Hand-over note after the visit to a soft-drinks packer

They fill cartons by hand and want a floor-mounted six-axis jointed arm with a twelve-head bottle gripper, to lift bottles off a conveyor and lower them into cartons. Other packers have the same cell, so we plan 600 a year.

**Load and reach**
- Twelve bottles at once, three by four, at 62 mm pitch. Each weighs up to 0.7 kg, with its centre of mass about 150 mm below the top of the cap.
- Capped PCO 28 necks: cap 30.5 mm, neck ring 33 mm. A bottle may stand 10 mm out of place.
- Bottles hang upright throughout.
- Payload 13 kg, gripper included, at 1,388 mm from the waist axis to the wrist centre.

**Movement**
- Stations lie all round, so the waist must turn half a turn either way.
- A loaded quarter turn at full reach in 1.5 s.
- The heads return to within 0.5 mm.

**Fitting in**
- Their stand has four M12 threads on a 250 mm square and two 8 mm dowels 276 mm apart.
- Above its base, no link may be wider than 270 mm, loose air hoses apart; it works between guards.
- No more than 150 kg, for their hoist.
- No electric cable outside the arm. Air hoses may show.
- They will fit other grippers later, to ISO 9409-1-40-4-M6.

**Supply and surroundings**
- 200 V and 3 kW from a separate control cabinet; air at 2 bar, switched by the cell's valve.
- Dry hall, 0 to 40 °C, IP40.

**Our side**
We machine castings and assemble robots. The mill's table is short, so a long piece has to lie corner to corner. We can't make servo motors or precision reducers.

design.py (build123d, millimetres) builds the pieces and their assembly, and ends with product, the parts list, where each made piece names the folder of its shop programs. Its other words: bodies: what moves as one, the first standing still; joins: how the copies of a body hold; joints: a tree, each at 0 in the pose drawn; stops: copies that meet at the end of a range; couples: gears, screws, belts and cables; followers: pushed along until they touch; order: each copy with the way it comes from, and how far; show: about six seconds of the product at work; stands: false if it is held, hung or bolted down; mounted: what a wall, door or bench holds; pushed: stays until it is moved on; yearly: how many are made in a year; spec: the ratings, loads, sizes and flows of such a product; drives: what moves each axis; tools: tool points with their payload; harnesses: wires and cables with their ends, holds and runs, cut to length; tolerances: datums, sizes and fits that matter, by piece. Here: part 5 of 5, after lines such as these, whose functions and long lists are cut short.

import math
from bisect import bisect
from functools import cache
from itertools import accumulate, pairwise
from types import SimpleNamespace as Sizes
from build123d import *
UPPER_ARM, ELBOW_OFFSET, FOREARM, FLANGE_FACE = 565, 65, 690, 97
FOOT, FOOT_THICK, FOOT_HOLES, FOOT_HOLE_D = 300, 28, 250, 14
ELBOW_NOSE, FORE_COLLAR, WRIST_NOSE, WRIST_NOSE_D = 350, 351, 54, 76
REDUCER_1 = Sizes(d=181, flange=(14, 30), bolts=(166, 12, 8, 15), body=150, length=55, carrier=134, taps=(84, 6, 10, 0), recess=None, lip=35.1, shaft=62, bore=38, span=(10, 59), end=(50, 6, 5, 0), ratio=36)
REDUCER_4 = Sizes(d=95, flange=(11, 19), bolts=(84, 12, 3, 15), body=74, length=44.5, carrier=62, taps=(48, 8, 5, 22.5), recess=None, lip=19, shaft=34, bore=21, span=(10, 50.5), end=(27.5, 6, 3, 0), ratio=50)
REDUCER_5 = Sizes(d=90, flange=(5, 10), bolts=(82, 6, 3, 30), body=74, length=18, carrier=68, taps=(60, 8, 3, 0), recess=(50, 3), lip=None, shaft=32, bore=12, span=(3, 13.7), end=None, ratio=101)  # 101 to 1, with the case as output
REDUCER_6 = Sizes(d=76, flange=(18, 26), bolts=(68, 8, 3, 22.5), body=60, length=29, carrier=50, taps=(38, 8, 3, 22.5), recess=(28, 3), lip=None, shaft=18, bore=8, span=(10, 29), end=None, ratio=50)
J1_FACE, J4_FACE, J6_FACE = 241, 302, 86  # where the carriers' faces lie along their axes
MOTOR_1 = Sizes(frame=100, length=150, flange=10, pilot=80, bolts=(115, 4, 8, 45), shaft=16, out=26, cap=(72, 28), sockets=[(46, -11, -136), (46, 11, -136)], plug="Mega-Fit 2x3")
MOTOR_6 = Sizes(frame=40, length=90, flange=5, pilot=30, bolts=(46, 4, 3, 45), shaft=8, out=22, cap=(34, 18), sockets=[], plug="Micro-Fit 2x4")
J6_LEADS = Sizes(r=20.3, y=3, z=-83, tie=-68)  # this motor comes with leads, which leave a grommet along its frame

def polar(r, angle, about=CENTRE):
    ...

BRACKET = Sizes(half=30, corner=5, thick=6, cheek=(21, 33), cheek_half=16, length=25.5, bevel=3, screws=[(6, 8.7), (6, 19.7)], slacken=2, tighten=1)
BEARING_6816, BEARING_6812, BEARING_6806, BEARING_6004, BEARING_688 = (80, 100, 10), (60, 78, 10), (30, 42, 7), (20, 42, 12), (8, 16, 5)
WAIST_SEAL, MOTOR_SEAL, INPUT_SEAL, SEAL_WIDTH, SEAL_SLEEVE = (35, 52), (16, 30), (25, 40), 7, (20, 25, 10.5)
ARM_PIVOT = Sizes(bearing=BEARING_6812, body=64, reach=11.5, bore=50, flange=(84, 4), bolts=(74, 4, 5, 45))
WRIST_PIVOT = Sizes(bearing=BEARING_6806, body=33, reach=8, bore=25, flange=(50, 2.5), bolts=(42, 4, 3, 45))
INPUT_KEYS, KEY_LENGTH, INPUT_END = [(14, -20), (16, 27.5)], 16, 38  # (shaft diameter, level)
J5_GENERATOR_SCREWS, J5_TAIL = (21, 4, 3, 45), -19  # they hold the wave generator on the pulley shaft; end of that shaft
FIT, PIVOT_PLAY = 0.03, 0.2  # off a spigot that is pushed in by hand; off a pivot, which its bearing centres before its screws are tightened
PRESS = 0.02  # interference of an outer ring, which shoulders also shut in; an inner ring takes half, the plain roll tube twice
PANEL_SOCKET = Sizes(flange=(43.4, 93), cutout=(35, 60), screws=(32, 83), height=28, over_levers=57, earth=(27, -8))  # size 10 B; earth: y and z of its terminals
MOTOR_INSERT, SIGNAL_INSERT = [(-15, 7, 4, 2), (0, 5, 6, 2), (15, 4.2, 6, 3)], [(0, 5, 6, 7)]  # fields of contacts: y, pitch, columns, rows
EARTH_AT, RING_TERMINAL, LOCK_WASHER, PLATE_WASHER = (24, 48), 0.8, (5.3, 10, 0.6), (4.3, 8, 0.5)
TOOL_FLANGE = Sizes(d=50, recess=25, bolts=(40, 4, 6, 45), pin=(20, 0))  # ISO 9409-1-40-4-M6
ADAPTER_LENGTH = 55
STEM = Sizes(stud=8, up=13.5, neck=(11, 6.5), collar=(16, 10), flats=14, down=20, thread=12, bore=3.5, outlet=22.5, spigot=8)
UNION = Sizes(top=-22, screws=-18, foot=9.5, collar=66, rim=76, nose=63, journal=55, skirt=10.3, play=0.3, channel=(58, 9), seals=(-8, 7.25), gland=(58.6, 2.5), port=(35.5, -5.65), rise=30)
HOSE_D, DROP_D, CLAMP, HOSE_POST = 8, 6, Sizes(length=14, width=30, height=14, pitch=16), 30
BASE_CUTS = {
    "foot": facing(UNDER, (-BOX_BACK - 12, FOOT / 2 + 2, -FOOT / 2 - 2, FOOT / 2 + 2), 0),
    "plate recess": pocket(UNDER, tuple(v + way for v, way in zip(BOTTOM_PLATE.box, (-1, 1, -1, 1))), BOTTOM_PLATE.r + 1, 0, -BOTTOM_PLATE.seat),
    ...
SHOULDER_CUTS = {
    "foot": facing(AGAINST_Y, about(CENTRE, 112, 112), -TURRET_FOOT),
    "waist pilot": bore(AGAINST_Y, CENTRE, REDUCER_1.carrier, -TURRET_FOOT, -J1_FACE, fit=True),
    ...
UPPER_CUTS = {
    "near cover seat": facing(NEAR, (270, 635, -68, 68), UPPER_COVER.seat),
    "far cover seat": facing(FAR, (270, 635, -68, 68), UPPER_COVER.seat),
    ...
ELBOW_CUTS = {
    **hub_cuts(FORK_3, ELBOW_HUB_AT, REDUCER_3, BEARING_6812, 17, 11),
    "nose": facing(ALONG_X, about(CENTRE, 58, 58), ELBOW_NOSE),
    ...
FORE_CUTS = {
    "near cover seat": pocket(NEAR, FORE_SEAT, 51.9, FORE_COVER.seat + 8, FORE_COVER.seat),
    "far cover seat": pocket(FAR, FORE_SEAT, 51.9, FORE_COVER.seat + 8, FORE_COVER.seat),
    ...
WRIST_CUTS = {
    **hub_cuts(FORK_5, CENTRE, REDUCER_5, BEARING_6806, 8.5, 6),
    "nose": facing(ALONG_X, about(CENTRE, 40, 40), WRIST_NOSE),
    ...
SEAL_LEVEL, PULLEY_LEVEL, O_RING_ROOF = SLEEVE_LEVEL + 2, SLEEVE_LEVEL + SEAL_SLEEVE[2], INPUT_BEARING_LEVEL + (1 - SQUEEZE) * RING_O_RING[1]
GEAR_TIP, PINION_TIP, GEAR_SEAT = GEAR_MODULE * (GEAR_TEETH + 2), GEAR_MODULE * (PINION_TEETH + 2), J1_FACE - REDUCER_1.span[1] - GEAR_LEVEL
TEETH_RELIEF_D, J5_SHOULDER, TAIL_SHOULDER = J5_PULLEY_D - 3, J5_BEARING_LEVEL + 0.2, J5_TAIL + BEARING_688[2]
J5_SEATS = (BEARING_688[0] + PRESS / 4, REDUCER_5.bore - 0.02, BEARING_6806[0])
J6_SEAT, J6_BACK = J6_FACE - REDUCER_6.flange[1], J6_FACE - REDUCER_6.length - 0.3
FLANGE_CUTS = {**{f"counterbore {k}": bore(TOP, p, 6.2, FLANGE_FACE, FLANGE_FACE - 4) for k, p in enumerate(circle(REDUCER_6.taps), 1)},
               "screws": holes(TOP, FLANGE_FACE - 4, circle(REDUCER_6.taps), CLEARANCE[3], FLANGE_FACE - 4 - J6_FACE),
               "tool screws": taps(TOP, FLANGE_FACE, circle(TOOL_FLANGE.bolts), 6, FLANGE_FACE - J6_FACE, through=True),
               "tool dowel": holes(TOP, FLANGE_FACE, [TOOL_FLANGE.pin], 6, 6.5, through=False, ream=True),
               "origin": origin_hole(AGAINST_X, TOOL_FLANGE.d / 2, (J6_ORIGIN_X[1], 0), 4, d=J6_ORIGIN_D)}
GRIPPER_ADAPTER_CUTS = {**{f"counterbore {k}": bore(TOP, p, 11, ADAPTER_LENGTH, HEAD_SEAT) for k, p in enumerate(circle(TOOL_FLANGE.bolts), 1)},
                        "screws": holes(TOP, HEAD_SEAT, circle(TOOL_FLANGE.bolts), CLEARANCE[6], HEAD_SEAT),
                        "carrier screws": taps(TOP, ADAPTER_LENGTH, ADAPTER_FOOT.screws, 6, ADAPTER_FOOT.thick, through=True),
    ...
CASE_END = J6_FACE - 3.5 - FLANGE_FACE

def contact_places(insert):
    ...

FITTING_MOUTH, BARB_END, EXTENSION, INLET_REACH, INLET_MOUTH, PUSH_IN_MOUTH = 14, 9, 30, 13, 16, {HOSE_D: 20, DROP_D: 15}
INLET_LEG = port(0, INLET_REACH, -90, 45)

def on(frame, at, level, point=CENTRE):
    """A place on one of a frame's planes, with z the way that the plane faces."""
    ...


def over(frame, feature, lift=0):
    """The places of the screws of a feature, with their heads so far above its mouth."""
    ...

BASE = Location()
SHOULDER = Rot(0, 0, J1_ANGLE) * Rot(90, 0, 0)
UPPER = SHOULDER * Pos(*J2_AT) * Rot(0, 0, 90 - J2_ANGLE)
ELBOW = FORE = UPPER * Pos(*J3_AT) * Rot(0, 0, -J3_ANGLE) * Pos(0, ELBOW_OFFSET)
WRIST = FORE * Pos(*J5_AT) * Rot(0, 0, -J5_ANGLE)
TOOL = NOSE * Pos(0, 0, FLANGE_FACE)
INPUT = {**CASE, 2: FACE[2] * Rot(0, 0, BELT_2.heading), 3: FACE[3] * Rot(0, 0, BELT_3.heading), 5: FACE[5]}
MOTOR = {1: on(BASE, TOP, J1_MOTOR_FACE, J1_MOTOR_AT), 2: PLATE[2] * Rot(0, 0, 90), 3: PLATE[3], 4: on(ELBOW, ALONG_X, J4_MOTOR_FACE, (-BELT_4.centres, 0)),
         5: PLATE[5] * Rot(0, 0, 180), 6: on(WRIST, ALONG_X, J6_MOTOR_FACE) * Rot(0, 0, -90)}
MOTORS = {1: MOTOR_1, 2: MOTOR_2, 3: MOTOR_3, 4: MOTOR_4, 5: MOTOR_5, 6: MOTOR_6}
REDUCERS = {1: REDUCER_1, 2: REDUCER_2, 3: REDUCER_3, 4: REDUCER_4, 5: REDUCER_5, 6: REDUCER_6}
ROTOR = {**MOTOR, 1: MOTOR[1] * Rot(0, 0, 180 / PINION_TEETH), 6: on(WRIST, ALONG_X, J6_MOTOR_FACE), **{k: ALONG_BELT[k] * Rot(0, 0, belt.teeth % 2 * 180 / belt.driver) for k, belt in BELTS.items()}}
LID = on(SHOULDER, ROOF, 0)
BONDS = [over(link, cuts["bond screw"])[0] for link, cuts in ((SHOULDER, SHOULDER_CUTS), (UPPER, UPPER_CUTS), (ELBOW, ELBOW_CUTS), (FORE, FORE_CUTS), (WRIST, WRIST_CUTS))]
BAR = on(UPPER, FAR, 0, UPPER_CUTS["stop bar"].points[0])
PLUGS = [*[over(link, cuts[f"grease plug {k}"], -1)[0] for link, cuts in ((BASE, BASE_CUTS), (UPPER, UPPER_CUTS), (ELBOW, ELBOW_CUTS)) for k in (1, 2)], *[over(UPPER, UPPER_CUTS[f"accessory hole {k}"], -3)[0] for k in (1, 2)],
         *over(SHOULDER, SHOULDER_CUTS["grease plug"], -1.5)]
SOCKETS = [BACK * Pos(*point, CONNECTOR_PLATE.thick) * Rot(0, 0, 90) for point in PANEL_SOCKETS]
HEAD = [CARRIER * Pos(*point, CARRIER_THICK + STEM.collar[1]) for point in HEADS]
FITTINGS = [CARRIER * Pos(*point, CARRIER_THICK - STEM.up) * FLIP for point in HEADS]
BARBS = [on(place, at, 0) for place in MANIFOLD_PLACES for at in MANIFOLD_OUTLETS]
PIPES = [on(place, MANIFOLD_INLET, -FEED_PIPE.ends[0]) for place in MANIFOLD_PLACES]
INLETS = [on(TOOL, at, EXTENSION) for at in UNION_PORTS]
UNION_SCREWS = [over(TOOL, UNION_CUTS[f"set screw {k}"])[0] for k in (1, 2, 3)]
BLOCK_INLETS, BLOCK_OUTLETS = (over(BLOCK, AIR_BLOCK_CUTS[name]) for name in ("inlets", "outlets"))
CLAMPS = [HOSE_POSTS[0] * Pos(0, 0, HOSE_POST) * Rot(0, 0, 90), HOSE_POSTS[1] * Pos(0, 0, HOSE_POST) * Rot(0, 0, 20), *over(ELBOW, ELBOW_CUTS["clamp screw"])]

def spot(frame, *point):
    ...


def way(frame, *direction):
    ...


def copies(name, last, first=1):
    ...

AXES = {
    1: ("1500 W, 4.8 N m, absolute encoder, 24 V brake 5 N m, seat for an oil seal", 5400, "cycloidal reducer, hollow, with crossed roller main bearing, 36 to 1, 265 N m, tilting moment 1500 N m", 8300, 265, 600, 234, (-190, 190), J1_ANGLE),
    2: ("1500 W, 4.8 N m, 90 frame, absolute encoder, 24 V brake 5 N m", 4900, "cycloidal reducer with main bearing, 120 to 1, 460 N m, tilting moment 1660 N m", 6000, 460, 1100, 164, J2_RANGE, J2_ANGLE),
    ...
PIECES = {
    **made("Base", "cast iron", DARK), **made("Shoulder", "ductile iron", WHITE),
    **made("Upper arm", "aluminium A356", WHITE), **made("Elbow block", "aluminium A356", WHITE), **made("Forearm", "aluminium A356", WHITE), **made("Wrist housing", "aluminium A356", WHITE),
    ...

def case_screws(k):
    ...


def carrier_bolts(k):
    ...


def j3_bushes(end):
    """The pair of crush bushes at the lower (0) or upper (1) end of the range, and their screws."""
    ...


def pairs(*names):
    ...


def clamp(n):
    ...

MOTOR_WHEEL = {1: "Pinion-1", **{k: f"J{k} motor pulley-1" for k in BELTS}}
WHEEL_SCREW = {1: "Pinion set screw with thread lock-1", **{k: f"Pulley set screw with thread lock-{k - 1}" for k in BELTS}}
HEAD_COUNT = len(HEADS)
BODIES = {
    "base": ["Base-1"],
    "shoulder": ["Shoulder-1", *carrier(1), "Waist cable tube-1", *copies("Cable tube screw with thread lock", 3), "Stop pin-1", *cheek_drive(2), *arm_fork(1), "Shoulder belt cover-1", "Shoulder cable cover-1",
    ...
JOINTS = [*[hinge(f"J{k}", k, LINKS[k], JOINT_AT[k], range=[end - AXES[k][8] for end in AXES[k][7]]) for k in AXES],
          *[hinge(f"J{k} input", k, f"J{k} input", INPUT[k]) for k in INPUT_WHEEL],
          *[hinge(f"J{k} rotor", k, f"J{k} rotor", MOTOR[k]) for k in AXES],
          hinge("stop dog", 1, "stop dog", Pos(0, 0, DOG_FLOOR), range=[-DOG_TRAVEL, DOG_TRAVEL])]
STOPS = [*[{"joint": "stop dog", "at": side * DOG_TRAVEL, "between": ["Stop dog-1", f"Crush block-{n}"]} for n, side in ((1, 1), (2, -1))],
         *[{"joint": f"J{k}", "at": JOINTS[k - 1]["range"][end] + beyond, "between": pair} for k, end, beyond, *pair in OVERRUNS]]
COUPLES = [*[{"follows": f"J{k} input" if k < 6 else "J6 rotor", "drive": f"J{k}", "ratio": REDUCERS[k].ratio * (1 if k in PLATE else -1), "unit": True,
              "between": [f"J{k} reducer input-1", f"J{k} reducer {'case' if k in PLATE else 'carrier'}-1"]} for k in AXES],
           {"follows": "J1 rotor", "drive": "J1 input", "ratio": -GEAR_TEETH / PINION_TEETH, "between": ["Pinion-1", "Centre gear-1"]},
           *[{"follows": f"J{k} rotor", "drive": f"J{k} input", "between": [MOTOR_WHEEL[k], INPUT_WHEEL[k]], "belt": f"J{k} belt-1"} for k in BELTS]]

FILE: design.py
# The gripper's dowels (m6) and the shaft seals' rubber rims grip by their own oversize, and are drawn at the nominal size
JOINS = [["Shaft seal-1", "Base-1", "press"], ["Stop pin-1", "Shoulder-1", "press"], ["Roll cable tube-1", "J4 reducer carrier-1", "press"], ["Throat plug-1", "Forearm-1", "snap"],
         ["Support bearing outer ring-1", "Upper arm-1", "press"], ["Support bearing outer ring-2", "Elbow block-1", "press"], ["Wrist bearing outer ring-1", "Wrist housing-1", "press"],
         *[[f"Input bearing outer ring-{n}", f"J{n + 1} centring ring-1", "press"] for n in (1, 2)], *[[f"Input bearing inner ring-{n}", f"Input shaft-{n}", "press"] for n in (1, 2)],
         *[[f"Gripper dowel-{n}", "Gripper adapter-1", "press"] for n in (1, 2)],
         ["Motor shaft seal-1", "J1 motor stator-1", "press"], *[[f"Input shaft seal-{n}", f"J{n + 1} centring ring-1", "press"] for n in (1, 2)], *[[f"Seal sleeve-{n}", f"Input shaft-{n}", "press"] for n in (1, 2)],
         ["Roll bearing inner ring-1", "Forearm-1", "press"], ["Tail bearing inner ring-1", "J5 pulley shaft-1", "press"],
         ["Stop bar-1", "Upper arm-1", "press"], ["J2 stop pin-1", "Shoulder-1", "press"], *[[f"Crush block-{n}", "Base-1", "glue"] for n in (1, 2)],
         *[[f"Origin hole plug-{n}", f"{casting}-1", "press"] for n, casting in enumerate(("Shoulder", "Upper arm", "Elbow block", "Forearm"), 1)]]


def close_features(cuts):
    """Pilots, bearing seats and reamed holes; the bored ones lie closer to their place than the large, milled ones."""
    return [{"at": spot(place), "d": f.d, "size": "h7" if f.kind == "spigot" else "H7", "position": 0.06 if f.d <= 100 else 0.09, "ra": 1.6}
            for f in cuts.values() if getattr(f, "fit", False) or getattr(f, "ream", False) for place in over(BASE, f, max((f.floor - f.top) / 2, -5))]


def tolerances(cuts, *seats):
    """Turned seats are (diameter as drawn, level, band about it)."""
    return {"general": "ISO 2768-mK", "features": close_features(cuts) + [{"at": [0, 0, z], "d": round(d, 3), "size": band, "position": 0.03, "ra": 1.6} for d, z, band in seats]}


TOLERANCES = {
    **{name: tolerances(cuts) for name, cuts in {"Base": BASE_CUTS, "Shoulder": SHOULDER_CUTS, "Upper arm": UPPER_CUTS, "Elbow block": ELBOW_CUTS, "Forearm": FORE_CUTS, "Wrist housing": WRIST_CUTS}.items()},
    "Input shaft": tolerances({}, (BEARING_6004[0] + PRESS / 2, 2, "js6"), *[(d - 0.02, z, "js7") for d, z in INPUT_KEYS]),
    "J5 pulley shaft": tolerances({}, (J5_SEATS[0], J5_TAIL + 2, "js5"), (J5_SEATS[1], J5_SHOULDER - 5, "js7"), (J5_SEATS[2], 0, "js5")),
    **{f"J{k} centring ring": tolerances({}, (REDUCERS[k].recess[0] - FIT, 3, "js7"), (BEARING_6004[1] - PRESS, 3, "H6"), (INPUT_SEAL[1], SEAL_LEVEL + 3, "H8")) for k in (2, 3)},
    "J5 centring ring": tolerances({}, (REDUCER_5.recess[0] - FIT, 2, "js7"), (BEARING_6806[1], 1, "H6")),
    **{name: tolerances({}, (p.bearing[0] - 0.02, -p.reach - 3, "js6"), (p.body - PIVOT_PLAY, -3, "h8")) for name, p in (("Arm pivot", ARM_PIVOT), ("Wrist pivot", WRIST_PIVOT))},
    "J6 motor adapter": tolerances({}, (MOTOR_6.pilot, WRIST_NOSE, "H7"), (54 - FIT, WRIST_NOSE - 1, "js7"), (REDUCER_6.body, J6_BACK + 1, "H7")),
    "Tool flange": tolerances(FLANGE_CUTS, (TOOL_FLANGE.recess, FLANGE_FACE - 3, "H7"), (TOOL_FLANGE.d, FLANGE_FACE - 2, "h8"), (REDUCER_6.recess[0] - FIT, J6_FACE - 1, "js7")),
    "Pinion": tolerances({}, (MOTOR_1.shaft, 3, "H7")),
    "Centre gear": tolerances({}, (REDUCER_1.shaft + FIT, GEAR_SEAT + 0.8, "JS7")),
    "Wrist pulley": tolerances({}, (REDUCER_4.shaft + FIT, -0.8, "JS7")),
    "Waist cable tube": tolerances({}, (WAIST_SEAL[0], -40, "h8")),
    "Roll cable tube": tolerances({}, (REDUCER_4.lip + 2 * PRESS, -3, "h7")),
    "Gripper adapter": tolerances(GRIPPER_ADAPTER_CUTS, (TOOL_FLANGE.d + 3 * FIT, -5, "JS8"), (UNION.journal, -5, "h8"), (TOOL_FLANGE.recess - FIT, ADAPTER_LENGTH + 2, "h9")),
    "Union ring": tolerances({}, (REDUCER_6.body + FIT, UNION.top + 2, "H7"), (UNION.journal + UNION.play, CASE_END + 2, "JS9"), *[(UNION.gland[0], level, "JS9") for level in UNION.seals]),
}


# ================================================================ Order of assembly
def put(what, frame, direction, travel):
    return {"put": [what] if isinstance(what, str) else what, "from": way(frame, *direction), "travel": travel}


def each(frame, direction, travel, *things):
    """One step for each thing, all from one side."""
    return [put(thing, frame, direction, travel) for thing in things]


def group(name, first, *steps):
    return {"group": name, "steps": [{"put": [first] if isinstance(first, str) else first}, *steps]}


def reducer_unit(k):
    return [f"J{k} reducer {part}-1" for part in ("case", "carrier", "input")]


def bearing_unit(name, n):
    return [f"{name} bearing {ring} ring-{n}" for ring in ("inner", "outer")]


X, Y, Z, BACK_X, BACK_Y, BACK_Z = (1, 0, 0), (0, 1, 0), (0, 0, 1), (-1, 0, 0), (0, -1, 0), (0, 0, -1)


def from_below(what, depth, *last):
    """It is brought under the elbow block from the front, then raised; the last moves are listed from its place outward."""
    return {"put": [what] if isinstance(what, str) else what, "path": [[length * v for v in way(ELBOW, *direction)] for length, direction in (*last, (depth, BACK_Y), (140, X), (260, Z))]}


def motor_group(k, mount=None):
    """The motor with its plate, and its pulley, pinion or wave generator, built on the bench."""
    fixed = [put(mount, MOTOR[k], Z, 50), put(copies(f"J{k} motor screw", 4), MOTOR[k], BACK_Z, 180)] if mount else []
    wheel = [put(MOTOR_WHEEL[k], MOTOR[k], Z, 50), put(WHEEL_SCREW[k], ROTOR[k], X, 70)] if k in MOTOR_WHEEL else []
    seal = [put("Motor shaft seal-1", MOTOR[k], Z, 50)] if k == 1 else []
    generator = each(MOTOR[k], Z, 50, "J6 reducer input-1", "J6 generator screw with thread lock-1") if k == 6 else []
    return group(f"J{k} motor", [f"J{k} motor stator-1", f"J{k} motor rotor-1"], *seal, *wheel, *fixed, *generator)


def belt_steps(k, link):
    return [motor_group(k, f"J{k} motor plate-1"), put(f"@J{k} motor", link, Z, 260), put(copies(f"J{k} plate screw", 4), link, Z, 70), {"put": [f"J{k} belt-1"], "in_place": "wound"}]  # an endless belt: slipped over the pulleys, then tightened in the plate's slots


def plugs(*numbers):
    return [put(f"Screw plug-{n}", PLUGS[n - 1], Z, 40) for n in numbers]


def arm_joint(k, link, casting, entry):
    """The next link takes its reducer and bearing, slides between the cheeks, and is pinned from both sides."""
    n, stops = k - 1, each(ELBOW, BACK_Y, 100, *j3_bushes(0), *j3_bushes(1)) if k == 3 else each(link, BACK_Z, 50, pairs("J2 crush bush"), pairs("Long bush screw with thread lock"))
    return [group(f"J{k} hub", casting, *each(link, Z, 110, reducer_unit(k), case_screws(k)), put(bearing_unit("Support", n), link, BACK_Z, 50), *plugs(2 * k - 1, 2 * k), *stops),
            put(f"@J{k} hub", link, entry, 220),
            *each(link, BACK_Z, 80, f"Arm pivot-{n}", copies("Arm pivot screw with thread lock", 4 * n, 4 * n - 3), f"Arm tie post-{n}", f"Post screw with thread lock-{n}"),
            group(f"J{k} input", f"Input shaft-{n}", put(bearing_unit("Input", n), link, Z, 50), put(f"Seal sleeve-{n}", link, Z, 50), put(copies("Key", 2 * n, 2 * n - 1), INPUT[k], X, 30),
                  *each(link, Z, 50, f"J{k} centring ring-1", f"Input shaft seal-{n}"), put(f"Carrier O-ring-{n}", link, BACK_Z, 50)),
            *each(link, Z, 100, f"@J{k} input", carrier_bolts(k), f"Arm pulley-{n}", f"Shaft end washer-{n}", f"Shaft end screw with thread lock-{n}")]


ORDER = [
    {"put": ["Base-1"]},
    put("Shaft seal-1", BASE, Z, 90), motor_group(1), *each(BASE, BACK_Z, 200, "Motor O-ring-1", "@J1 motor", copies("J1 motor screw with thread sealant", 4), ["Base tie post with thread sealant-1", "Earth lock washer-1"], "Earth screw-1",
                                                            "Base post screw with thread lock-1"),
    group("J1 reducer", reducer_unit(1), *each(BASE, BACK_Z, 40, "Centre gear-1", copies("Centre gear screw", 6))),
    *each(BASE, Z, 100, "@J1 reducer", case_screws(1), "Waist cable tube-1", copies("Cable tube screw with thread lock", 3), ["Stop dog-1", *copies("Crush block", 2)]), *plugs(1, 2),
    group("shoulder", "Shoulder-1", put(["Stop pin-1", "Outlet O-ring-1"], BASE, BACK_Z, 30), *plugs(9)), *each(BASE, Z, 320, "@shoulder", carrier_bolts(1)),
    *arm_joint(2, SHOULDER, "Upper arm-1", Y), put("J2 stop pin-1", SHOULDER, BACK_Z, 60), *belt_steps(2, SHOULDER), *plugs(7, 8),
    *arm_joint(3, UPPER, "Elbow block-1", X), put("Stop bar-1", BAR, Z, 150),
    group("J4 reducer", reducer_unit(4), *each(ELBOW, BACK_X, 40, "Wrist pulley-1", copies("Wrist pulley screw", 6)), put("Roll cable tube-1", ELBOW, X, 90)),
    *each(ELBOW, X, 140, "@J4 reducer", case_screws(4)), {"put": ["J4 belt-1"], "in_place": "wound"},  # endless: hung on the reducer's pulley through the open belly
    group("forearm", "Forearm-1", put(bearing_unit("Roll", 1), FORE, BACK_X, 70)),
    *each(FORE, X, 460, "@forearm", carrier_bolts(4), ["Throat plug-1", *copies("Wrist buffer", 2)]),
    motor_group(6, "J6 motor adapter-1"),
    group("wrist", "Wrist housing-1", *each(WRIST, X, 120, "@J6 motor", reducer_unit(6)[:2], case_screws(6), "Tool flange-1", carrier_bolts(6)),
          *each(WRIST, Z, 80, "Bond screw-5", reducer_unit(5)[:2], case_screws(5)), put(bearing_unit("Wrist", 1), WRIST, BACK_Z, 30)),
    put("@wrist", FORE, X, 140),
    *each(FORE, BACK_Z, 50, "Wrist pivot-1", copies("Wrist pivot screw", 4)),
    group("J5 input", "J5 pulley shaft-1", *each(FORE, BACK_Z, 40, bearing_unit("Pulley", 1), "J5 reducer input-1", copies("J5 generator screw with thread lock", 4), bearing_unit("Tail", 1)),
          put("J5 centring ring-1", FORE, Z, 40)),
    *each(FORE, Z, 50, "@J5 input", carrier_bolts(5)), *belt_steps(5, FORE),
    put(copies("Origin hole plug", 4), FORE, BACK_Z, 50),
    *each(FORE, BACK_Z, 50, "Forearm tie post-1", "Post screw with thread lock-3", copies("Hand board standoff", 4), "Hand signal board-1", copies("Hand board screw", 4)), put(copies("Hand socket", 2), FORE, BACK_Y, 40),
    *each(BASE, BACK_X, 90, copies("Battery board standoff", 4), "Battery board-1", copies("Battery board screw", 4),
          "Connector plate-1", copies("Connector plate screw", 4), ["Motor socket-1", "Signal socket-1"], copies("Socket screw", 8), "Battery cover-1", copies("Battery cover screw", 4)),
    # The harnesses are now in. Their ties were reached through the turret's top and through the openings of the elbow cap and the J3 and J4 motors.
    *[put(f"Bond screw-{n}", BONDS[n - 1], Z, 50) for n in range(1, 5)],
    *belt_steps(3, UPPER),
    motor_group(4, "J4 motor bracket-1"), from_below("@J4 motor", 72, (BRACKET.slacken, Y), (11, BACK_X)), put(copies("J4 bracket screw", 2), ELBOW, BACK_Z, 50),
    put("Shoulder lid-1", LID, BACK_X, 200), put(copies("Shoulder lid screw", 4), LID, Z, 100),
    *each(BASE, BACK_Z, 30, "Bottom plate-1", copies("Bottom plate screw", 6)),
    *each(SHOULDER, Z, 60, "Shoulder belt cover-1", [*copies("Shoulder cover screw", 5), "Hose post-1"], "Upper arm belt cover-1", [*copies("Upper arm cover screw", 5), "Hose post-2"],
          "Forearm cover-1", copies("Forearm cover screw", 6)),
    *each(SHOULDER, BACK_Z, 60, "Shoulder cable cover-1", copies("Shoulder cover screw", 11, 6), "Upper arm cable cover-1", copies("Upper arm cover screw", 11, 6), "Forearm cover-2", copies("Forearm cover screw", 12, 7)),
    from_below("Belly cover-1", 35), from_below(copies("Elbow cover screw", 4), 45), *each(ELBOW, BACK_X, 50, "Elbow cap-1", copies("Elbow cover screw", 8, 5)),
    group("air block", "Air block-1", put(pairs("Feed fitting"), FORE, BACK_X, 20), put(pairs("Drop fitting"), FORE, X, 20)), *each(FORE, Y, 50, "@air block", pairs("Air block screw")),
    group("union", "Union ring-1", put("Union O-ring-1", TOOL, BACK_Z, 30), put("Union O-ring-2", TOOL, Z, 30),
          *[step for n in (1, 2) for step in each(INLETS[n - 1], Z, 20, f"Port extension-{n}", f"Inlet elbow-{n}")]),

    put("@union", TOOL, Z, 80), *[put(f"Union set screw with thread lock-{n}", place, Z, 20) for n, place in enumerate(UNION_SCREWS, 1)],
    *[group(f"manifold {n}", f"Manifold-{n}", *[put(f"Hose barb-{k + 1}", BARBS[k], Z, 30) for k in range(6 * n - 6, 6 * n)], put(f"Feed pipe-{n}", PIPES[n - 1], Z, 20)) for n in (1, 2)],
    group("adapter", "Gripper adapter-1", put("Gripper dowel-1", TOOL, BACK_Z, 30), put("Gripper dowel-2", TOOL, Z, 20), *[put(f"@manifold {n}", PIPES[n - 1], BACK_Z, 30) for n in (1, 2)]),
    *[group(f"head {n}", f"Stem-{n}", *each(TOOL, Z, 100, *[f"{name}-{n}" for name in ("Stem O-ring", "Head cap", "Cuff", "Cuff washer", "Cuff screw with thread lock", "Head sleeve")])) for n in range(1, HEAD_COUNT + 1)],
    group("carrier", "Carrier plate-1", *each(TOOL, Z, 120, *[f"@head {n}" for n in range(1, HEAD_COUNT + 1)]),
          *each(TOOL, BACK_Z, 40, copies("Stem nut with thread lock", HEAD_COUNT), copies("Head fitting", HEAD_COUNT))),
    *each(TOOL, Z, 120, "@adapter", copies("Adapter screw", 4), "@carrier", copies("Gripper screw", 4)),
    *[step for n, place in enumerate(CLAMPS, 1) for step in each(place, Z, 30, *clamp(n))],
]


# The controller stands in a cabinet of its own; its two-channel stop circuit cuts the amplifiers and the brakes' supply, and it fuses every rail.
# Motor socket: six amplifiers, 200 V three-phase, 8.2, 8.2, 4.1, 2.4, 1.5 and 1 A, and six brake outputs, 24 V, 0.8 A at most -> "Motor power".
# Signal socket: 5 V, 0.75 A and six RS-485 pairs -> "Encoder link" -> battery board (3.6 V cell) -> "Signals" -> the six absolute encoders;
#                24 V, 0.5 A, eight hand inputs and eight outputs -> "Signals" -> hand signal board -> "Hand inputs", "Hand outputs" -> hand sockets.
# Earth: the motor socket's leading earth goes to the signal socket and to a welded splice. From there one core goes to the base's stud, one to each motor's frame,
#        and one from link to link, crimped unbroken through a ring on each moving casting. Serrated washers bond the connector plate, the battery cover and the shoulder lid.
# All that passes J4 parts at four plug pairs under the elbow cap: "Forearm power" and "Forearm signals". A new J4 belt goes over these one at a time,
# and as the two encoder pairs share the cell's lines, J5 and J6 keep their counts.
# Across each joint the wires lie loose and greased in an open braid, so that the bundle takes up the twist and the single wire only bends; the ties are shut with the joint at mid-travel.
# Air: 2 bar from the cell's valve -> two 8 mm feed hoses -> air block -> two 6 mm drop hoses -> union ring -> adapter -> feed pipes -> manifolds
#      -> twelve 4 mm hoses -> stems -> the room round each cuff; the valve vents it to let go.
MOTOR_WIRES = {1: (16, 8.2, 0.8), 2: (16, 8.2, 0.8), 3: (20, 4.1, 0.4), 4: (22, 2.4, 0.35), 5: (24, 1.5, 0.35), 6: (24, 1, 0.3)}  # AWG, A of a phase, A of the brake
FINE_WIRES = {"AWG28": (0.08, 0.78), "AWG24": (0.21, 1)}  # mm2, and diameter over the insulation
MOTOR_CORES = {"U": "red", "V": "white", "W": "black", "PE": "green-yellow", "BRAKE+": "brown", "BRAKE-": "blue"}
EARTH_WIRE, ARM_BOND_WIRE, FORE_BOND_WIRE = (f"AWG{gauge} green-yellow PTFE flex 600 V" for gauge in (14, 16, 18))
TRUNKS, FORE_LEADS, WRIST_LEADS = ("Motor power", "Signals"), ("Forearm power", "Forearm signals"), ("J6 power leads", "J6 encoder leads")
ELBOW_PLUGS = {"power": ("Micro-Fit 2x7", -20), "e5": ("DF11 2x3", 4), "e6": ("DF11 2x4", 14), "io": ("DF11 2x9", 25)}  # kind, and place across the elbow
ENCODER_CORES = ("red", "black", "orange", "blue", "white", "green")
LINK_NETS = ["+5V", "GND", *[f"SD{k}{pole}" for k in AXES for pole in "AB"], "+5V", "GND", "SCREEN", "SCREEN"]
HAND_NETS = ["+24V", "GND", *[f"{kind}{k}" for kind in ("OUT", "IN") for k in range(8, 0, -1)]]


def encoder_nets(k):
    return ["+5V", "GND", "VBAT", f"SD{k}A", f"SD{k}B", "SCREEN"]


def socket_nets(kind):
    return ["+24V_HAND", *[f"{kind}{k}" for k in range(1, 9)], "GND"]


def contacts(n, pins):
    """Contacts in the back of the motor socket (0) or the signal socket (1)."""
    grid = contact_places((MOTOR_INSERT, SIGNAL_INSERT)[n])
    places = {str(pin): (*grid[pin - 1], 0) for pin in pins}
    middle = [sum(p[k] for p in places.values()) / len(places) for k in range(3)]
    return {**socket_end(n, middle), "row": way(SOCKETS[n], *Y), "pins": {pin: spot(SOCKETS[n], *p) for pin, p in places.items()}}


def socket_end(n, point):
    return {"on": ("Motor socket-1", "Signal socket-1")[n], "by": "ferrule", "at": spot(SOCKETS[n], *point), "out": way(SOCKETS[n], *BACK_Z)}


def earth_terminal(n, side):
    return socket_end(n, (0, side * PANEL_SOCKET.earth[0], PANEL_SOCKET.earth[1]))


def motor_contact(k, pin):
    """The phases of J1 and J2 take the 16 A module, the other phases the second, and the brakes the third."""
    if pin > 4:
        return 18 + 2 * k + pin
    return 4 * k - 4 + pin if k < 3 else 3 * k - 1 + pin


def motor_wires(k):
    """Pin, net, wire and current of each core."""
    gauge, amps, brake = MOTOR_WIRES[k]
    return [(pin, core if core == "PE" else f"{core}{k}", f"AWG{gauge if pin < 5 or k < 3 else 24} {colour} PTFE flex 600 V", (amps, amps, amps, 0, brake, brake)[pin - 1])
            for pin, (core, colour) in enumerate(MOTOR_CORES.items(), 1)]


def power_pin(k, pin):
    """Where a motor's core ends in the arm's harness."""
    return f"m{k}.{pin}" if k < 5 else f"power.{7 * (k - 5) + pin}"


def encoder_cable(k, start, end):
    return {"kind": "6x0.05 screened twisted-pair robot cable", "d": 3, "from": start, "to": end,
            "cores": [[net, str(pin), str(pin), colour, 0.1] for pin, (net, colour) in enumerate(zip(encoder_nets(k), ENCODER_CORES), 1)]}


def hand_wires(start, first, end):
    return [[net, f"{start}.{first + k}", f"{end}.{k + 1}", f"AWG28 {('red', 'black', 'grey')[min(k, 2)]} PTFE flex", 0.5 if k < 2 else 0.05] for k, net in enumerate(HAND_NETS)]


def twisted(wires, cores):
    """Wires between the same two ends, twisted in twos or fours."""
    def cable(strand):
        _, start, end, first, _ = strand[0]
        gauge, _, insulation = first.split(maxsplit=2)
        area, d = FINE_WIRES[gauge]
        return {"kind": f"{cores}x{area} twisted {insulation} wires, no jacket", "d": round(d + d / math.sin(math.pi / cores), 1), "from": start.split(".")[0], "to": end.split(".")[0],
                "cores": [[net, a.split(".")[1], b.split(".")[1], wire.split()[1], amps] for net, a, b, wire, amps in strand]}
    return [cable(wires[k:k + cores]) for k in range(0, len(wires), cores)]


def bond_ring(n, link, out, **more):
    """A tinned ring on the casting's bare seat; its barrel is sized for the wire that comes and the one that goes on."""
    casting = ("Shoulder", "Upper arm", "Elbow block", "Forearm", "Wrist housing")[n - 1]
    return {"on": f"{casting}-1", "by": "ring M4", "at": spot(BONDS[n - 1]), "out": way(link, *out), "row": way(BONDS[n - 1]), **more}


def elbow_plugs(n, side):
    """The arm's (-1) or the forearm's (1) halves of the power (0) or signal (1) plug pairs."""
    return {name: {"by": kind, "mates": f"{(FORE_LEADS, TRUNKS)[side > 0][n]}.{name}", "body": "elbow", "at": spot(ELBOW, -30, 14, z), "out": way(ELBOW, side, 0, 0), "row": way(ELBOW, *Y)}
            for name, (kind, z) in ELBOW_PLUGS.items() if (name != "power") == n}


def wrist_plug(n, side, mates):
    """One half of the plug pair of the J6 motor's power (0) or encoder (1) leads, under the forearm's far cover."""
    return {"by": (MOTOR_6.plug, "DF11 2x3")[n], "mates": mates, "body": "forearm", "at": spot(FORE, 480, 31 - 2 * n, -45.5 - 9 * n), "out": way(FORE, side, 0, 0), "row": way(FORE, *Y)}


def motor_ends(n, *axes):
    """The power (0) or encoder (1) plugs. Each passes the joints before it, so a harness is finished and tested on the bench."""
    ends = {k: {"on": f"J{k} motor stator-1", "by": (m.plug, "JST GH 6")[n], "at": spot(MOTOR[k], *m.sockets[n]), "out": way(MOTOR[k], *X), "row": way(MOTOR[k], *Y)} for k, m in MOTORS.items() if m.sockets}
    ends[3]["after"], ends[6] = "J3 plate screw-1", wrist_plug(n, -1, f"{WRIST_LEADS[n]}.plug")
    return {f"m{k}": {**ends[k], "keyed": "numbered sleeves"} for k in axes}


def tie(copy, frame, at, along):
    return {"tie": copy, "at": spot(frame, *at), "along": way(frame, *along)}


def ties(lane):
    """Power (-1) and signals (1) are tied side by side, before and behind each joint."""
    places = {"base": ("Base tie post with thread sealant-1", BASE, (29, 7.5 * lane, 58), Z), "turret": ("Shoulder-1", SHOULDER, (-51.5, 338 + 5 * lane, -15), BACK_Z),
              "shoulder": ("Arm tie post-1", SHOULDER, (56.5, 420.5, -80 + 6 * lane), (0.85, 0.5, 0)),
              "fork": ("Upper arm-1", UPPER, (272, 17.5, -12 + 6 * lane), (0.9, 0, -0.4)), "cheek": ("Arm tie post-2", UPPER, (478, 16, -77 + 6 * lane), X),
              "elbow": ("Elbow block-1", ELBOW, (-43, -22.5, -16 + 5 * lane), (-0.87, 0.28, 0.4))}
    breakouts = {"beside m1": (BASE, (-35, 59 * lane, 35)), "beside m3": (UPPER, (398, 37, -77 + 6 * lane))}
    return {**{name: tie(*place) for name, place in places.items()}, **{name: {"at": spot(frame, *at), "along": way(frame, *X)} for name, (frame, at) in breakouts.items()},
            "before m4": tie("Elbow block-1", ELBOW, (42, 1, -14 + 3 * lane), (0.88, 0.25, -0.4))}


def fore_ties(lane):
    return {"roll": tie("Elbow block-1", ELBOW, (39, 17, 3 + 11 * lane), (0.91, 0.1, 0.4)), "forearm": tie("Forearm-1", FORE, (388, 23 - 0.5 * lane, -12 + 4 * lane), (0.9, 0, -0.42))}


def run(start, length, points, end, cover=None):
    via = [start, length, *[spot(*point) for point in points], end]
    return {"via": via, "cover": cover} if cover else via


def arm_runs(lane):
    """From the tie in the base through the hollows of J1, J2 and J3, with a branch to each motor. Lengths: of power, of signals."""
    legs = [("beside m1", (115, 120), [(BASE, 0, 55 * lane, 28), (BASE, 18, 32 * lane, 22)], "m1"),
            ("beside m1", (115, 115), [(BASE, 16, 48 * lane, 30), (BASE, 32, 22 * lane, 30)], "base", "ties"),
            ("base", (390, 400), [(BASE, 6 * lane, 0, 165), (BASE, 6 * lane, 0, 230), (SHOULDER, -22 + 5 * lane, 280, 15), (SHOULDER, -42, 315 + 3 * lane, 30 + 5 * lane)], "turret", "braid"),
            ("turret", (195, 190), [(SHOULDER, -25, 340 + 6 * lane, -58), (SHOULDER, 5, 392, -85), (SHOULDER, 30 - 8 * lane, 402 - 3 * lane, -90)], "m2", "ties" if lane < 0 else None),
            ("turret", (180, 180), [(SHOULDER, -34, 346 + 7 * lane, -58), (SHOULDER, 0, 385, -74)], "shoulder", "ties"),
            ("shoulder", (392, 400), [(SHOULDER, 100, 440, -76 + 6 * lane), (UPPER, 0, -6 * lane, -50), (UPPER, 45, 0, -23 + 5 * lane), (UPPER, 180, 8, 6 * lane)], "fork", "braid"),
            ("fork", (152, 152), [(UPPER, 333 + 3 * lane, 29 + 7 * lane, -55), (UPPER, 373, 37, -77 + 6 * lane)], "beside m3", "ties"),
            ("beside m3", (120, 150), [(UPPER, 448 - 6 * lane, 18 + 6 * lane, -73)], "m3"),
            ("beside m3", (86, 86), [], "cheek", "ties"),
            ("cheek", (186, 182), [(UPPER, 535, 5, -74 + 6 * lane), (ELBOW, 7 * lane, -ELBOW_OFFSET, -47), (ELBOW, -12, -40, -23 + 4 * lane)], "elbow", "braid"),
            ("elbow", (175, 180), [(ELBOW, -74, -2, -6 + 4 * lane), (ELBOW, -35, 16, -6 + 3 * lane)], "before m4"),
            ("before m4", (122, 128), [(ELBOW, 88, 22, 6 * lane - 18), (ELBOW, 120, 20, 8 * lane - 8)], "m4")]
    return [run(start, lengths[lane > 0], *rest) for start, lengths, *rest in legs]


def cap_run(plug, length):
    """A half turn in the elbow cap."""
    return run("elbow", length, [(ELBOW, -76, -4, ELBOW_PLUGS[plug][1] / 2 - 3)], plug)


def fore_runs(lane):
    """From the tie in the elbow through the hollow of J4. Lengths: of power, of signals."""
    legs = [("roll", (370, 370), [(ELBOW, 130, 20, 19 + 6 * lane), *[(ELBOW, x, 0, 3.8 * lane - 0.4) for x in (228, 267, 306)]], "forearm", "braid"),
            ("forearm", (152, 168), [(FORE, 420, 7 - lane, -34), (FORE, 470, 16 - 3 * lane, -55)], "m5"),
            ("forearm", (100, 110), [(FORE, 425, 16, -38), (FORE, 450, 25, -50 - 4 * lane)], "m6")]
    return [run(start, lengths[lane > 0], *rest) for start, lengths, *rest in legs]


POWER_WIRES = [[net, "star.1" if net == "PE" else f"socket.{motor_contact(k, pin)}", power_pin(k, pin), *wire] for k in AXES for pin, net, *wire in motor_wires(k)]
FINE_BRAKE_WIRES = [wire for k in (3, 4, 5, 6) for wire in POWER_WIRES[6 * k - 2:6 * k]]
MOTOR_POWER = {
    "name": TRUNKS[0], "after": "Socket screw-1", "holds": ties(-1),
    "ends": {"socket": contacts(0, [motor_contact(k, pin) for k in AXES for pin in (1, 2, 3, 5, 6)]), "inlet earth": earth_terminal(0, -1), **motor_ends(0, 1, 2, 3, 4), **elbow_plugs(0, -1),
             "star": {"by": "splice", "at": [-105, -58, 68], "along": [0.8, -0.1, -0.6]},
             "earth": {"on": "Earth lock washer-1", "by": "ring M5", "at": spot(over(BASE, BASE_CUTS["earth screw"], LOCK_WASHER[2])[0]), "out": [0.3, 0.85, -0.4], "row": BACK_Z},
             "bond1": bond_ring(1, SHOULDER, Y, mm2=2.7), "bond2": bond_ring(2, UPPER, BACK_X, mm2=2.7), "bond3": bond_ring(3, ELBOW, BACK_Y, mm2=2.7)},
    "runs": [run("socket", 160, [(BASE, -145, -45, 70), (BASE, -110, -59, 55)], "beside m1", "ties"), run("inlet earth", 85, [(BASE, -140, -48, 92)], "star"), run("star", 85, [], "beside m1", "ties"),
             *arm_runs(-1), cap_run("power", 100), run("base", 107, [], "earth"),
             run("turret", 75, [(SHOULDER, -36, 328, -58)], "bond1"), run("beside m3", 50, [], "bond2"), run("elbow", 42, [], "bond3")],
    "wires": [["PE", "inlet earth.1", "star.1", EARTH_WIRE], ["PE", "star.1", "earth.1", EARTH_WIRE],
              *[["PE", f"{a}.1", f"{b}.1", ARM_BOND_WIRE] for a, b in pairwise(("star", "bond1", "bond2", "bond3"))], ["PE", "bond3.1", "power.7", FORE_BOND_WIRE],
              *[wire for wire in POWER_WIRES if wire not in FINE_BRAKE_WIRES]],
    "cables": twisted(FINE_BRAKE_WIRES, 2)}
FOREARM_POWER = {
    "name": FORE_LEADS[0], "after": "Socket screw-1", "holds": fore_ties(-1),
    "ends": {**elbow_plugs(0, 1), **motor_ends(0, 5, 6), "bond4": bond_ring(4, FORE, (-0.3, 0.95, 0), mm2=2.7)},
    "runs": [run("power", 66, [], "roll"), *fore_runs(-1), run("forearm", 80, [(FORE, 418, 2, -26)], "bond4")],
    "wires": [["PE", "power.7", "bond4.1", FORE_BOND_WIRE], ["PE", "bond4.1", "m6.7", FORE_BOND_WIRE],
              *[[net, power_pin(k, pin), f"m{k}.{pin}", *wire] for k in (5, 6) for pin, net, *wire in motor_wires(k)]]}
SOCKET_BOND = {"name": "Socket bond", "after": "Socket screw-1", "ends": {"motor": earth_terminal(0, 1), "signal": earth_terminal(1, 1)},
               "runs": [run("motor", 95, [(BASE, -148, 0, 42)], "signal")], "wires": [["PE", "motor.1", "signal.1", EARTH_WIRE]]}
HAND_WIRES = hand_wires("socket", 21, "io")
SIGNALS = {
    "name": TRUNKS[1], "after": "Socket screw-1",
    "ends": {"socket": contacts(1, range(21, 39)), **motor_ends(1, 1, 2, 3, 4), **elbow_plugs(1, -1),
             **{f"b{k}": {"board": "Battery board-1", "ref": f"J{k}", "keyed": "numbered sleeves"} for k in AXES}},
    "holds": {**ties(1), "bay": {"at": [-125, 56, 105], "along": [0.8, 0.2, -0.55]}},
    "runs": [*[run(f"b{k}", 150 - 10 * k, [(BASE, -163, 15 * k - 48, 132)], "bay") for k in AXES], run("socket", 75, [], "bay"),
             run("bay", 120, [(BASE, -80, 59, 62)], "beside m1", "ties"),
             *arm_runs(1), cap_run("e5", 122), cap_run("e6", 122), cap_run("io", 105)],
    "wires": HAND_WIRES[:2],
    "cables": [encoder_cable(k, f"b{k}", f"m{k}" if k < 5 else f"e{k}") for k in AXES] + twisted(HAND_WIRES[2:], 4)}
FOREARM_SIGNALS = {
    "name": FORE_LEADS[1], "after": "Socket screw-1", "holds": fore_ties(1),
    "ends": {**elbow_plugs(1, 1), **motor_ends(1, 5, 6), "hand": {"board": "Hand signal board-1", "ref": "J1"}},
    "runs": [run("e5", 68, [], "roll"), run("e6", 68, [], "roll"), run("io", 72, [], "roll"), *fore_runs(1), run("forearm", 90, [(FORE, 420, -5, -36)], "hand")],
    "wires": [*hand_wires("io", 1, "hand"), ["GND", "e5.2", "e6.2", "AWG28 black PTFE flex", 0.1], ["VBAT", "e5.3", "e6.3", "AWG28 orange PTFE flex", 0.1]],
    "cables": [encoder_cable(k, f"e{k}", f"m{k}") for k in (5, 6)]}
ENCODER_LINK = {
    "name": "Encoder link", "after": "Socket screw-1", "ends": {"socket": contacts(1, range(1, 19)), "board": {"board": "Battery board-1", "ref": "J7"}},
    "runs": [run("socket", 135, [(BASE, -160, 20, 105), (BASE, -172, 0, 150)], "board", "ties")],
    "cables": twisted([[net, f"socket.{pin}", f"board.{pin}", f"AWG28 {('blue', 'white')[pin % 2]} PTFE", 0.01 if "S" in net else 0.4] for pin, net in enumerate(LINK_NETS, 1)], 2)}


def wrist_leads(n, ends, runs):
    """The J6 motor's leads are tied to it on the bench, and cross J5 through the pivot."""
    lane = 2 * n - 1
    grommet = {"on": "J6 motor stator-1", "by": "lead", "at": spot(MOTOR[6], J6_LEADS.r, lane * J6_LEADS.y, J6_LEADS.z), "out": way(MOTOR[6]), "row": way(MOTOR[6], *Y), "pitch": 0.6}
    holds = {"wrist": {**tie("J6 motor stator-1", MOTOR[6], (J6_LEADS.r, lane * J6_LEADS.y, J6_LEADS.tie), Z), "after": "J6 motor stator-1"},
             "cover": tie("Forearm tie post-1", FORE, (516, 26, -47 - 3 * lane), X)}
    return {"name": WRIST_LEADS[n], "after": "Socket screw-1", "holds": holds, "ends": {"motor": grommet, "plug": wrist_plug(n, 1, f"{FORE_LEADS[n]}.m6"), **ends},
            "runs": [run("motor", 15, [], "wrist"), run("wrist", (228, 234)[n], [(WRIST, 0, lane * J6_LEADS.y, -42), (FORE, 670, 1 - 7 * lane, -55), (FORE, 625, 14 - 12 * lane, -53), (FORE, 575, 29, -49 - 4 * lane)], "cover", "braid"),
                     run("cover", (30, 34)[n], [], "plug"), *runs]}


J6_POWER = {**wrist_leads(0, {"bond5": bond_ring(5, WRIST, BACK_X, after="J6 carrier bolt-1")}, [run("wrist", 55, [(WRIST, -27, -12, -22), (WRIST, -16, -23, -23)], "bond5")]),
            "wires": [["PE", "plug.7", "bond5.1", FORE_BOND_WIRE], *[[net, f"motor.{pin}", f"plug.{pin}", *wire] for pin, net, *wire in motor_wires(6)]]}
J6_CORES = encoder_cable(6, "motor", "plug")["cores"]
J6_ENCODER = {**wrist_leads(1, {}, []),
              "wires": [[net, f"motor.{a}", f"plug.{b}", f"AWG28 {colour} PTFE flex", amps] for net, a, b, colour, amps in J6_CORES[:3]],
              "cables": [{"kind": "3x0.05 screened twisted-pair robot cable, pair and drain", "d": 2, "from": "motor", "to": "plug", "cores": J6_CORES[3:]}]}


def hand_lead(n, name, kind, length):
    back = over(FORE, FORE_CUTS["hand sockets"], -10)[n - 1]
    end = {"on": f"Hand socket-{n}", "by": "solder", "at": spot(back), "out": way(back, *BACK_Z), "pins": {str(pin): spot(back, *polar(4, 36 * pin), 0) for pin in range(1, 11)}}
    return {"name": name, "after": "Socket screw-1", "ends": {"board": {"board": "Hand signal board-1", "ref": f"J{n + 1}", "keyed": "coloured sleeves"}, "socket": end},
            "runs": [run("board", length, [(FORE, 450, 12 + 5 * n, -44), (FORE, 434, 8, -34), (FORE, 430 + 20 * n, -8, -8)], "socket")],
            "cables": twisted([[net, f"board.{pin}", f"socket.{pin}", f"AWG28 {('yellow', 'violet')[n - 1] if pin % 2 else 'white'} PTFE", 0.25] for pin, net in enumerate(socket_nets(kind), 1)], 2)}


def hose(name, size, colour, ends, runs, holds):
    return {"name": name, "ends": dict(zip("ab", ends)), "holds": holds, "runs": runs, "cables": [{"kind": f"{colour} PU hose {size[0]}x{size[1]}", "d": size[0], "from": "a", "to": "b"}]}


def hose_end(copy, place, mouth):
    return {"on": copy, "by": "fitting", "at": spot(place, 0, 0, mouth), "out": way(place)}


def feed_hose(n):
    """Up the outside of the arm to the air block, with slack at J1, J2, J3 and J4."""
    side = 1 if n == 1 else -1
    ends = [{"by": "open", "at": [-85 + 6 * side, -185, 14], "out": [0.2, -0.73, 0.65]}, hose_end(f"Feed fitting-{n}", BLOCK_INLETS[n - 1], PUSH_IN_MOUTH[HOSE_D])]
    holds = {f"c{k}": {"by": f"Hose clamp-{k}", "at": spot(place, 0, side * CLAMP.pitch / 2, CLAMP.height / 2), "along": way(place, *X)} for k, place in enumerate(CLAMPS, 1)}
    legs = [("a", 690, [(-75, -260, 70), (-90, -295, 150), (-115, -255, 215), (-130, -160, 245), (-135, -60, 268), (-120, 10, 325)], "c1"),
            ("c1", 680, [(-125, -10, 465), (-142, -110, 555), (-156, -145, 670), (-146, -95, 790)], "c2"),
            ("c2", 450, [(-112, 55, 980), (-70, 25, 1075), (-15, -70, 1110)], "c3"),
            ("c3", 425, [(45, -255, 1035), (80, -330, 985), (45, -410, 995)], "b")]
    runs = [run(start, length, [(BASE, x + 7 * side, y, z) for x, y, z in points], end) for start, length, points, end in legs]
    return hose(f"Feed hose {n}", (HOSE_D, 5), "blue", ends, runs, holds)


def drop_hose(n):
    """From the air block down the side of the wrist to the union."""
    side = 1 if n == 1 else -1
    ends = [hose_end(f"Drop fitting-{3 - n}", BLOCK_OUTLETS[2 - n], PUSH_IN_MOUTH[DROP_D]), hose_end(f"Inlet elbow-{n}", on(INLETS[n - 1], INLET_LEG, 0), INLET_MOUTH)]
    return hose(f"Drop hose {n}", (DROP_D, 4), "blue", ends, [run("a", 250, [(FORE, 660, 64, 30 * side), (FORE, 712, 28, 72 * side)], "b")], {})


def head_hose(barb, head, length):
    ends = [hose_end(f"Hose barb-{barb + 1}", BARBS[barb], BARB_END), hose_end(f"Head fitting-{head + 1}", FITTINGS[head], FITTING_MOUTH)]
    return hose(f"Head hose {head + 1}", (4, 2.5), "light blue", ends, [run("a", length, [], "b")], {})


HEAD_HOSES = [(7, 67), (8, 60), (11, 48), (10, 46), (9, 92), (6, 94), (3, 94), (0, 92), (1, 46), (2, 48), (5, 60), (4, 67)]  # for each barb: its head, and the length
HARNESSES = [MOTOR_POWER, SOCKET_BOND, SIGNALS, ENCODER_LINK, FOREARM_POWER, FOREARM_SIGNALS, J6_POWER, J6_ENCODER,
             hand_lead(1, "Hand inputs", "IN", 115), hand_lead(2, "Hand outputs", "OUT", 150),
             feed_hose(1), feed_hose(2), drop_hose(1), drop_hose(2), *[head_hose(barb, *entry) for barb, entry in enumerate(HEAD_HOSES)]]

product = {
    "name": "Six-axis case-packing robot arm with a twelve-head bottle gripper",
    "yearly": 600,
    "pieces": PIECES,
    "bodies": BODIES,
    "joins": JOINS,
    "joints": JOINTS,
    "couples": COUPLES,
    "followers": [{"joint": "stop dog", "between": ["Stop dog-1", "Stop pin-1"], "pushed": True}],
    "stops": STOPS,
    "drives": [{"joint": f"J{k}", "by": [f"J{k} motor stator-1", f"J{k} motor rotor-1"], "rated": axis[4], "peak": axis[5], "speed": axis[6], "brake": True} for k, axis in AXES.items()],
    "tools": [{"on": "Tool flange-1", "at": spot(TOOL), "payload_kg": 13}],
    "harnesses": HARNESSES,
    "tolerances": TOLERANCES,
    "order": ORDER,
    "show": [{"move": {"J1": 90, "J2": 14, "J3": -14, "J6": 90}, "seconds": 1.2},
             {"move": {"J2": 28, "J3": -2, "J5": -26}, "seconds": 0.7},
             {"move": {"J2": 14, "J3": -14, "J5": 0}, "seconds": 0.7},
             {"move": {"J1": 0, "J2": 0, "J3": 0, "J6": 0}, "seconds": 1.2},
             {"move": {"J2": 21, "J3": 12, "J5": -33}, "seconds": 0.8},
             {"move": {"J2": 0, "J3": 0, "J5": 0}, "seconds": 0.7},
             {"move": {"J1": -30, "J2": 25, "J3": -85, "J4": 60, "J5": -45, "J6": -45}, "seconds": 1.3},
             {"move": {f"J{k}": 0 for k in AXES}, "seconds": 1.3}],
    "stands": False,
    "mounted": ["Base-1"],
    "spec": {"grams": 133000, "volts": 200, "watts": 3000, "ip": 40, "celsius": [0, 40], "mates": [["Tool flange-1", "PCD 40"], ["Base-1", f"holes {FOOT_HOLES}"]],
             "loads": [{"in": "Head cap-1", "bar": 2}],
             "flows": [{"of": "air", "bar": 2, "in": spot(FITTINGS[0], 0, 0, 2), "out": spot(HEAD[0], 16, 0, STEM.outlet), "bore": 2},
                       {"of": "air", "bar": 2, "in": spot(BLOCK_INLETS[0]), "out": spot(BLOCK_OUTLETS[0]), "bore": 3},
                       {"of": "air", "bar": 2, "in": spot(INLETS[0], 0, 0, INLET_REACH), "out": spot(BARBS[0], 0, 0, 2), "bore": 1.5}]},
}
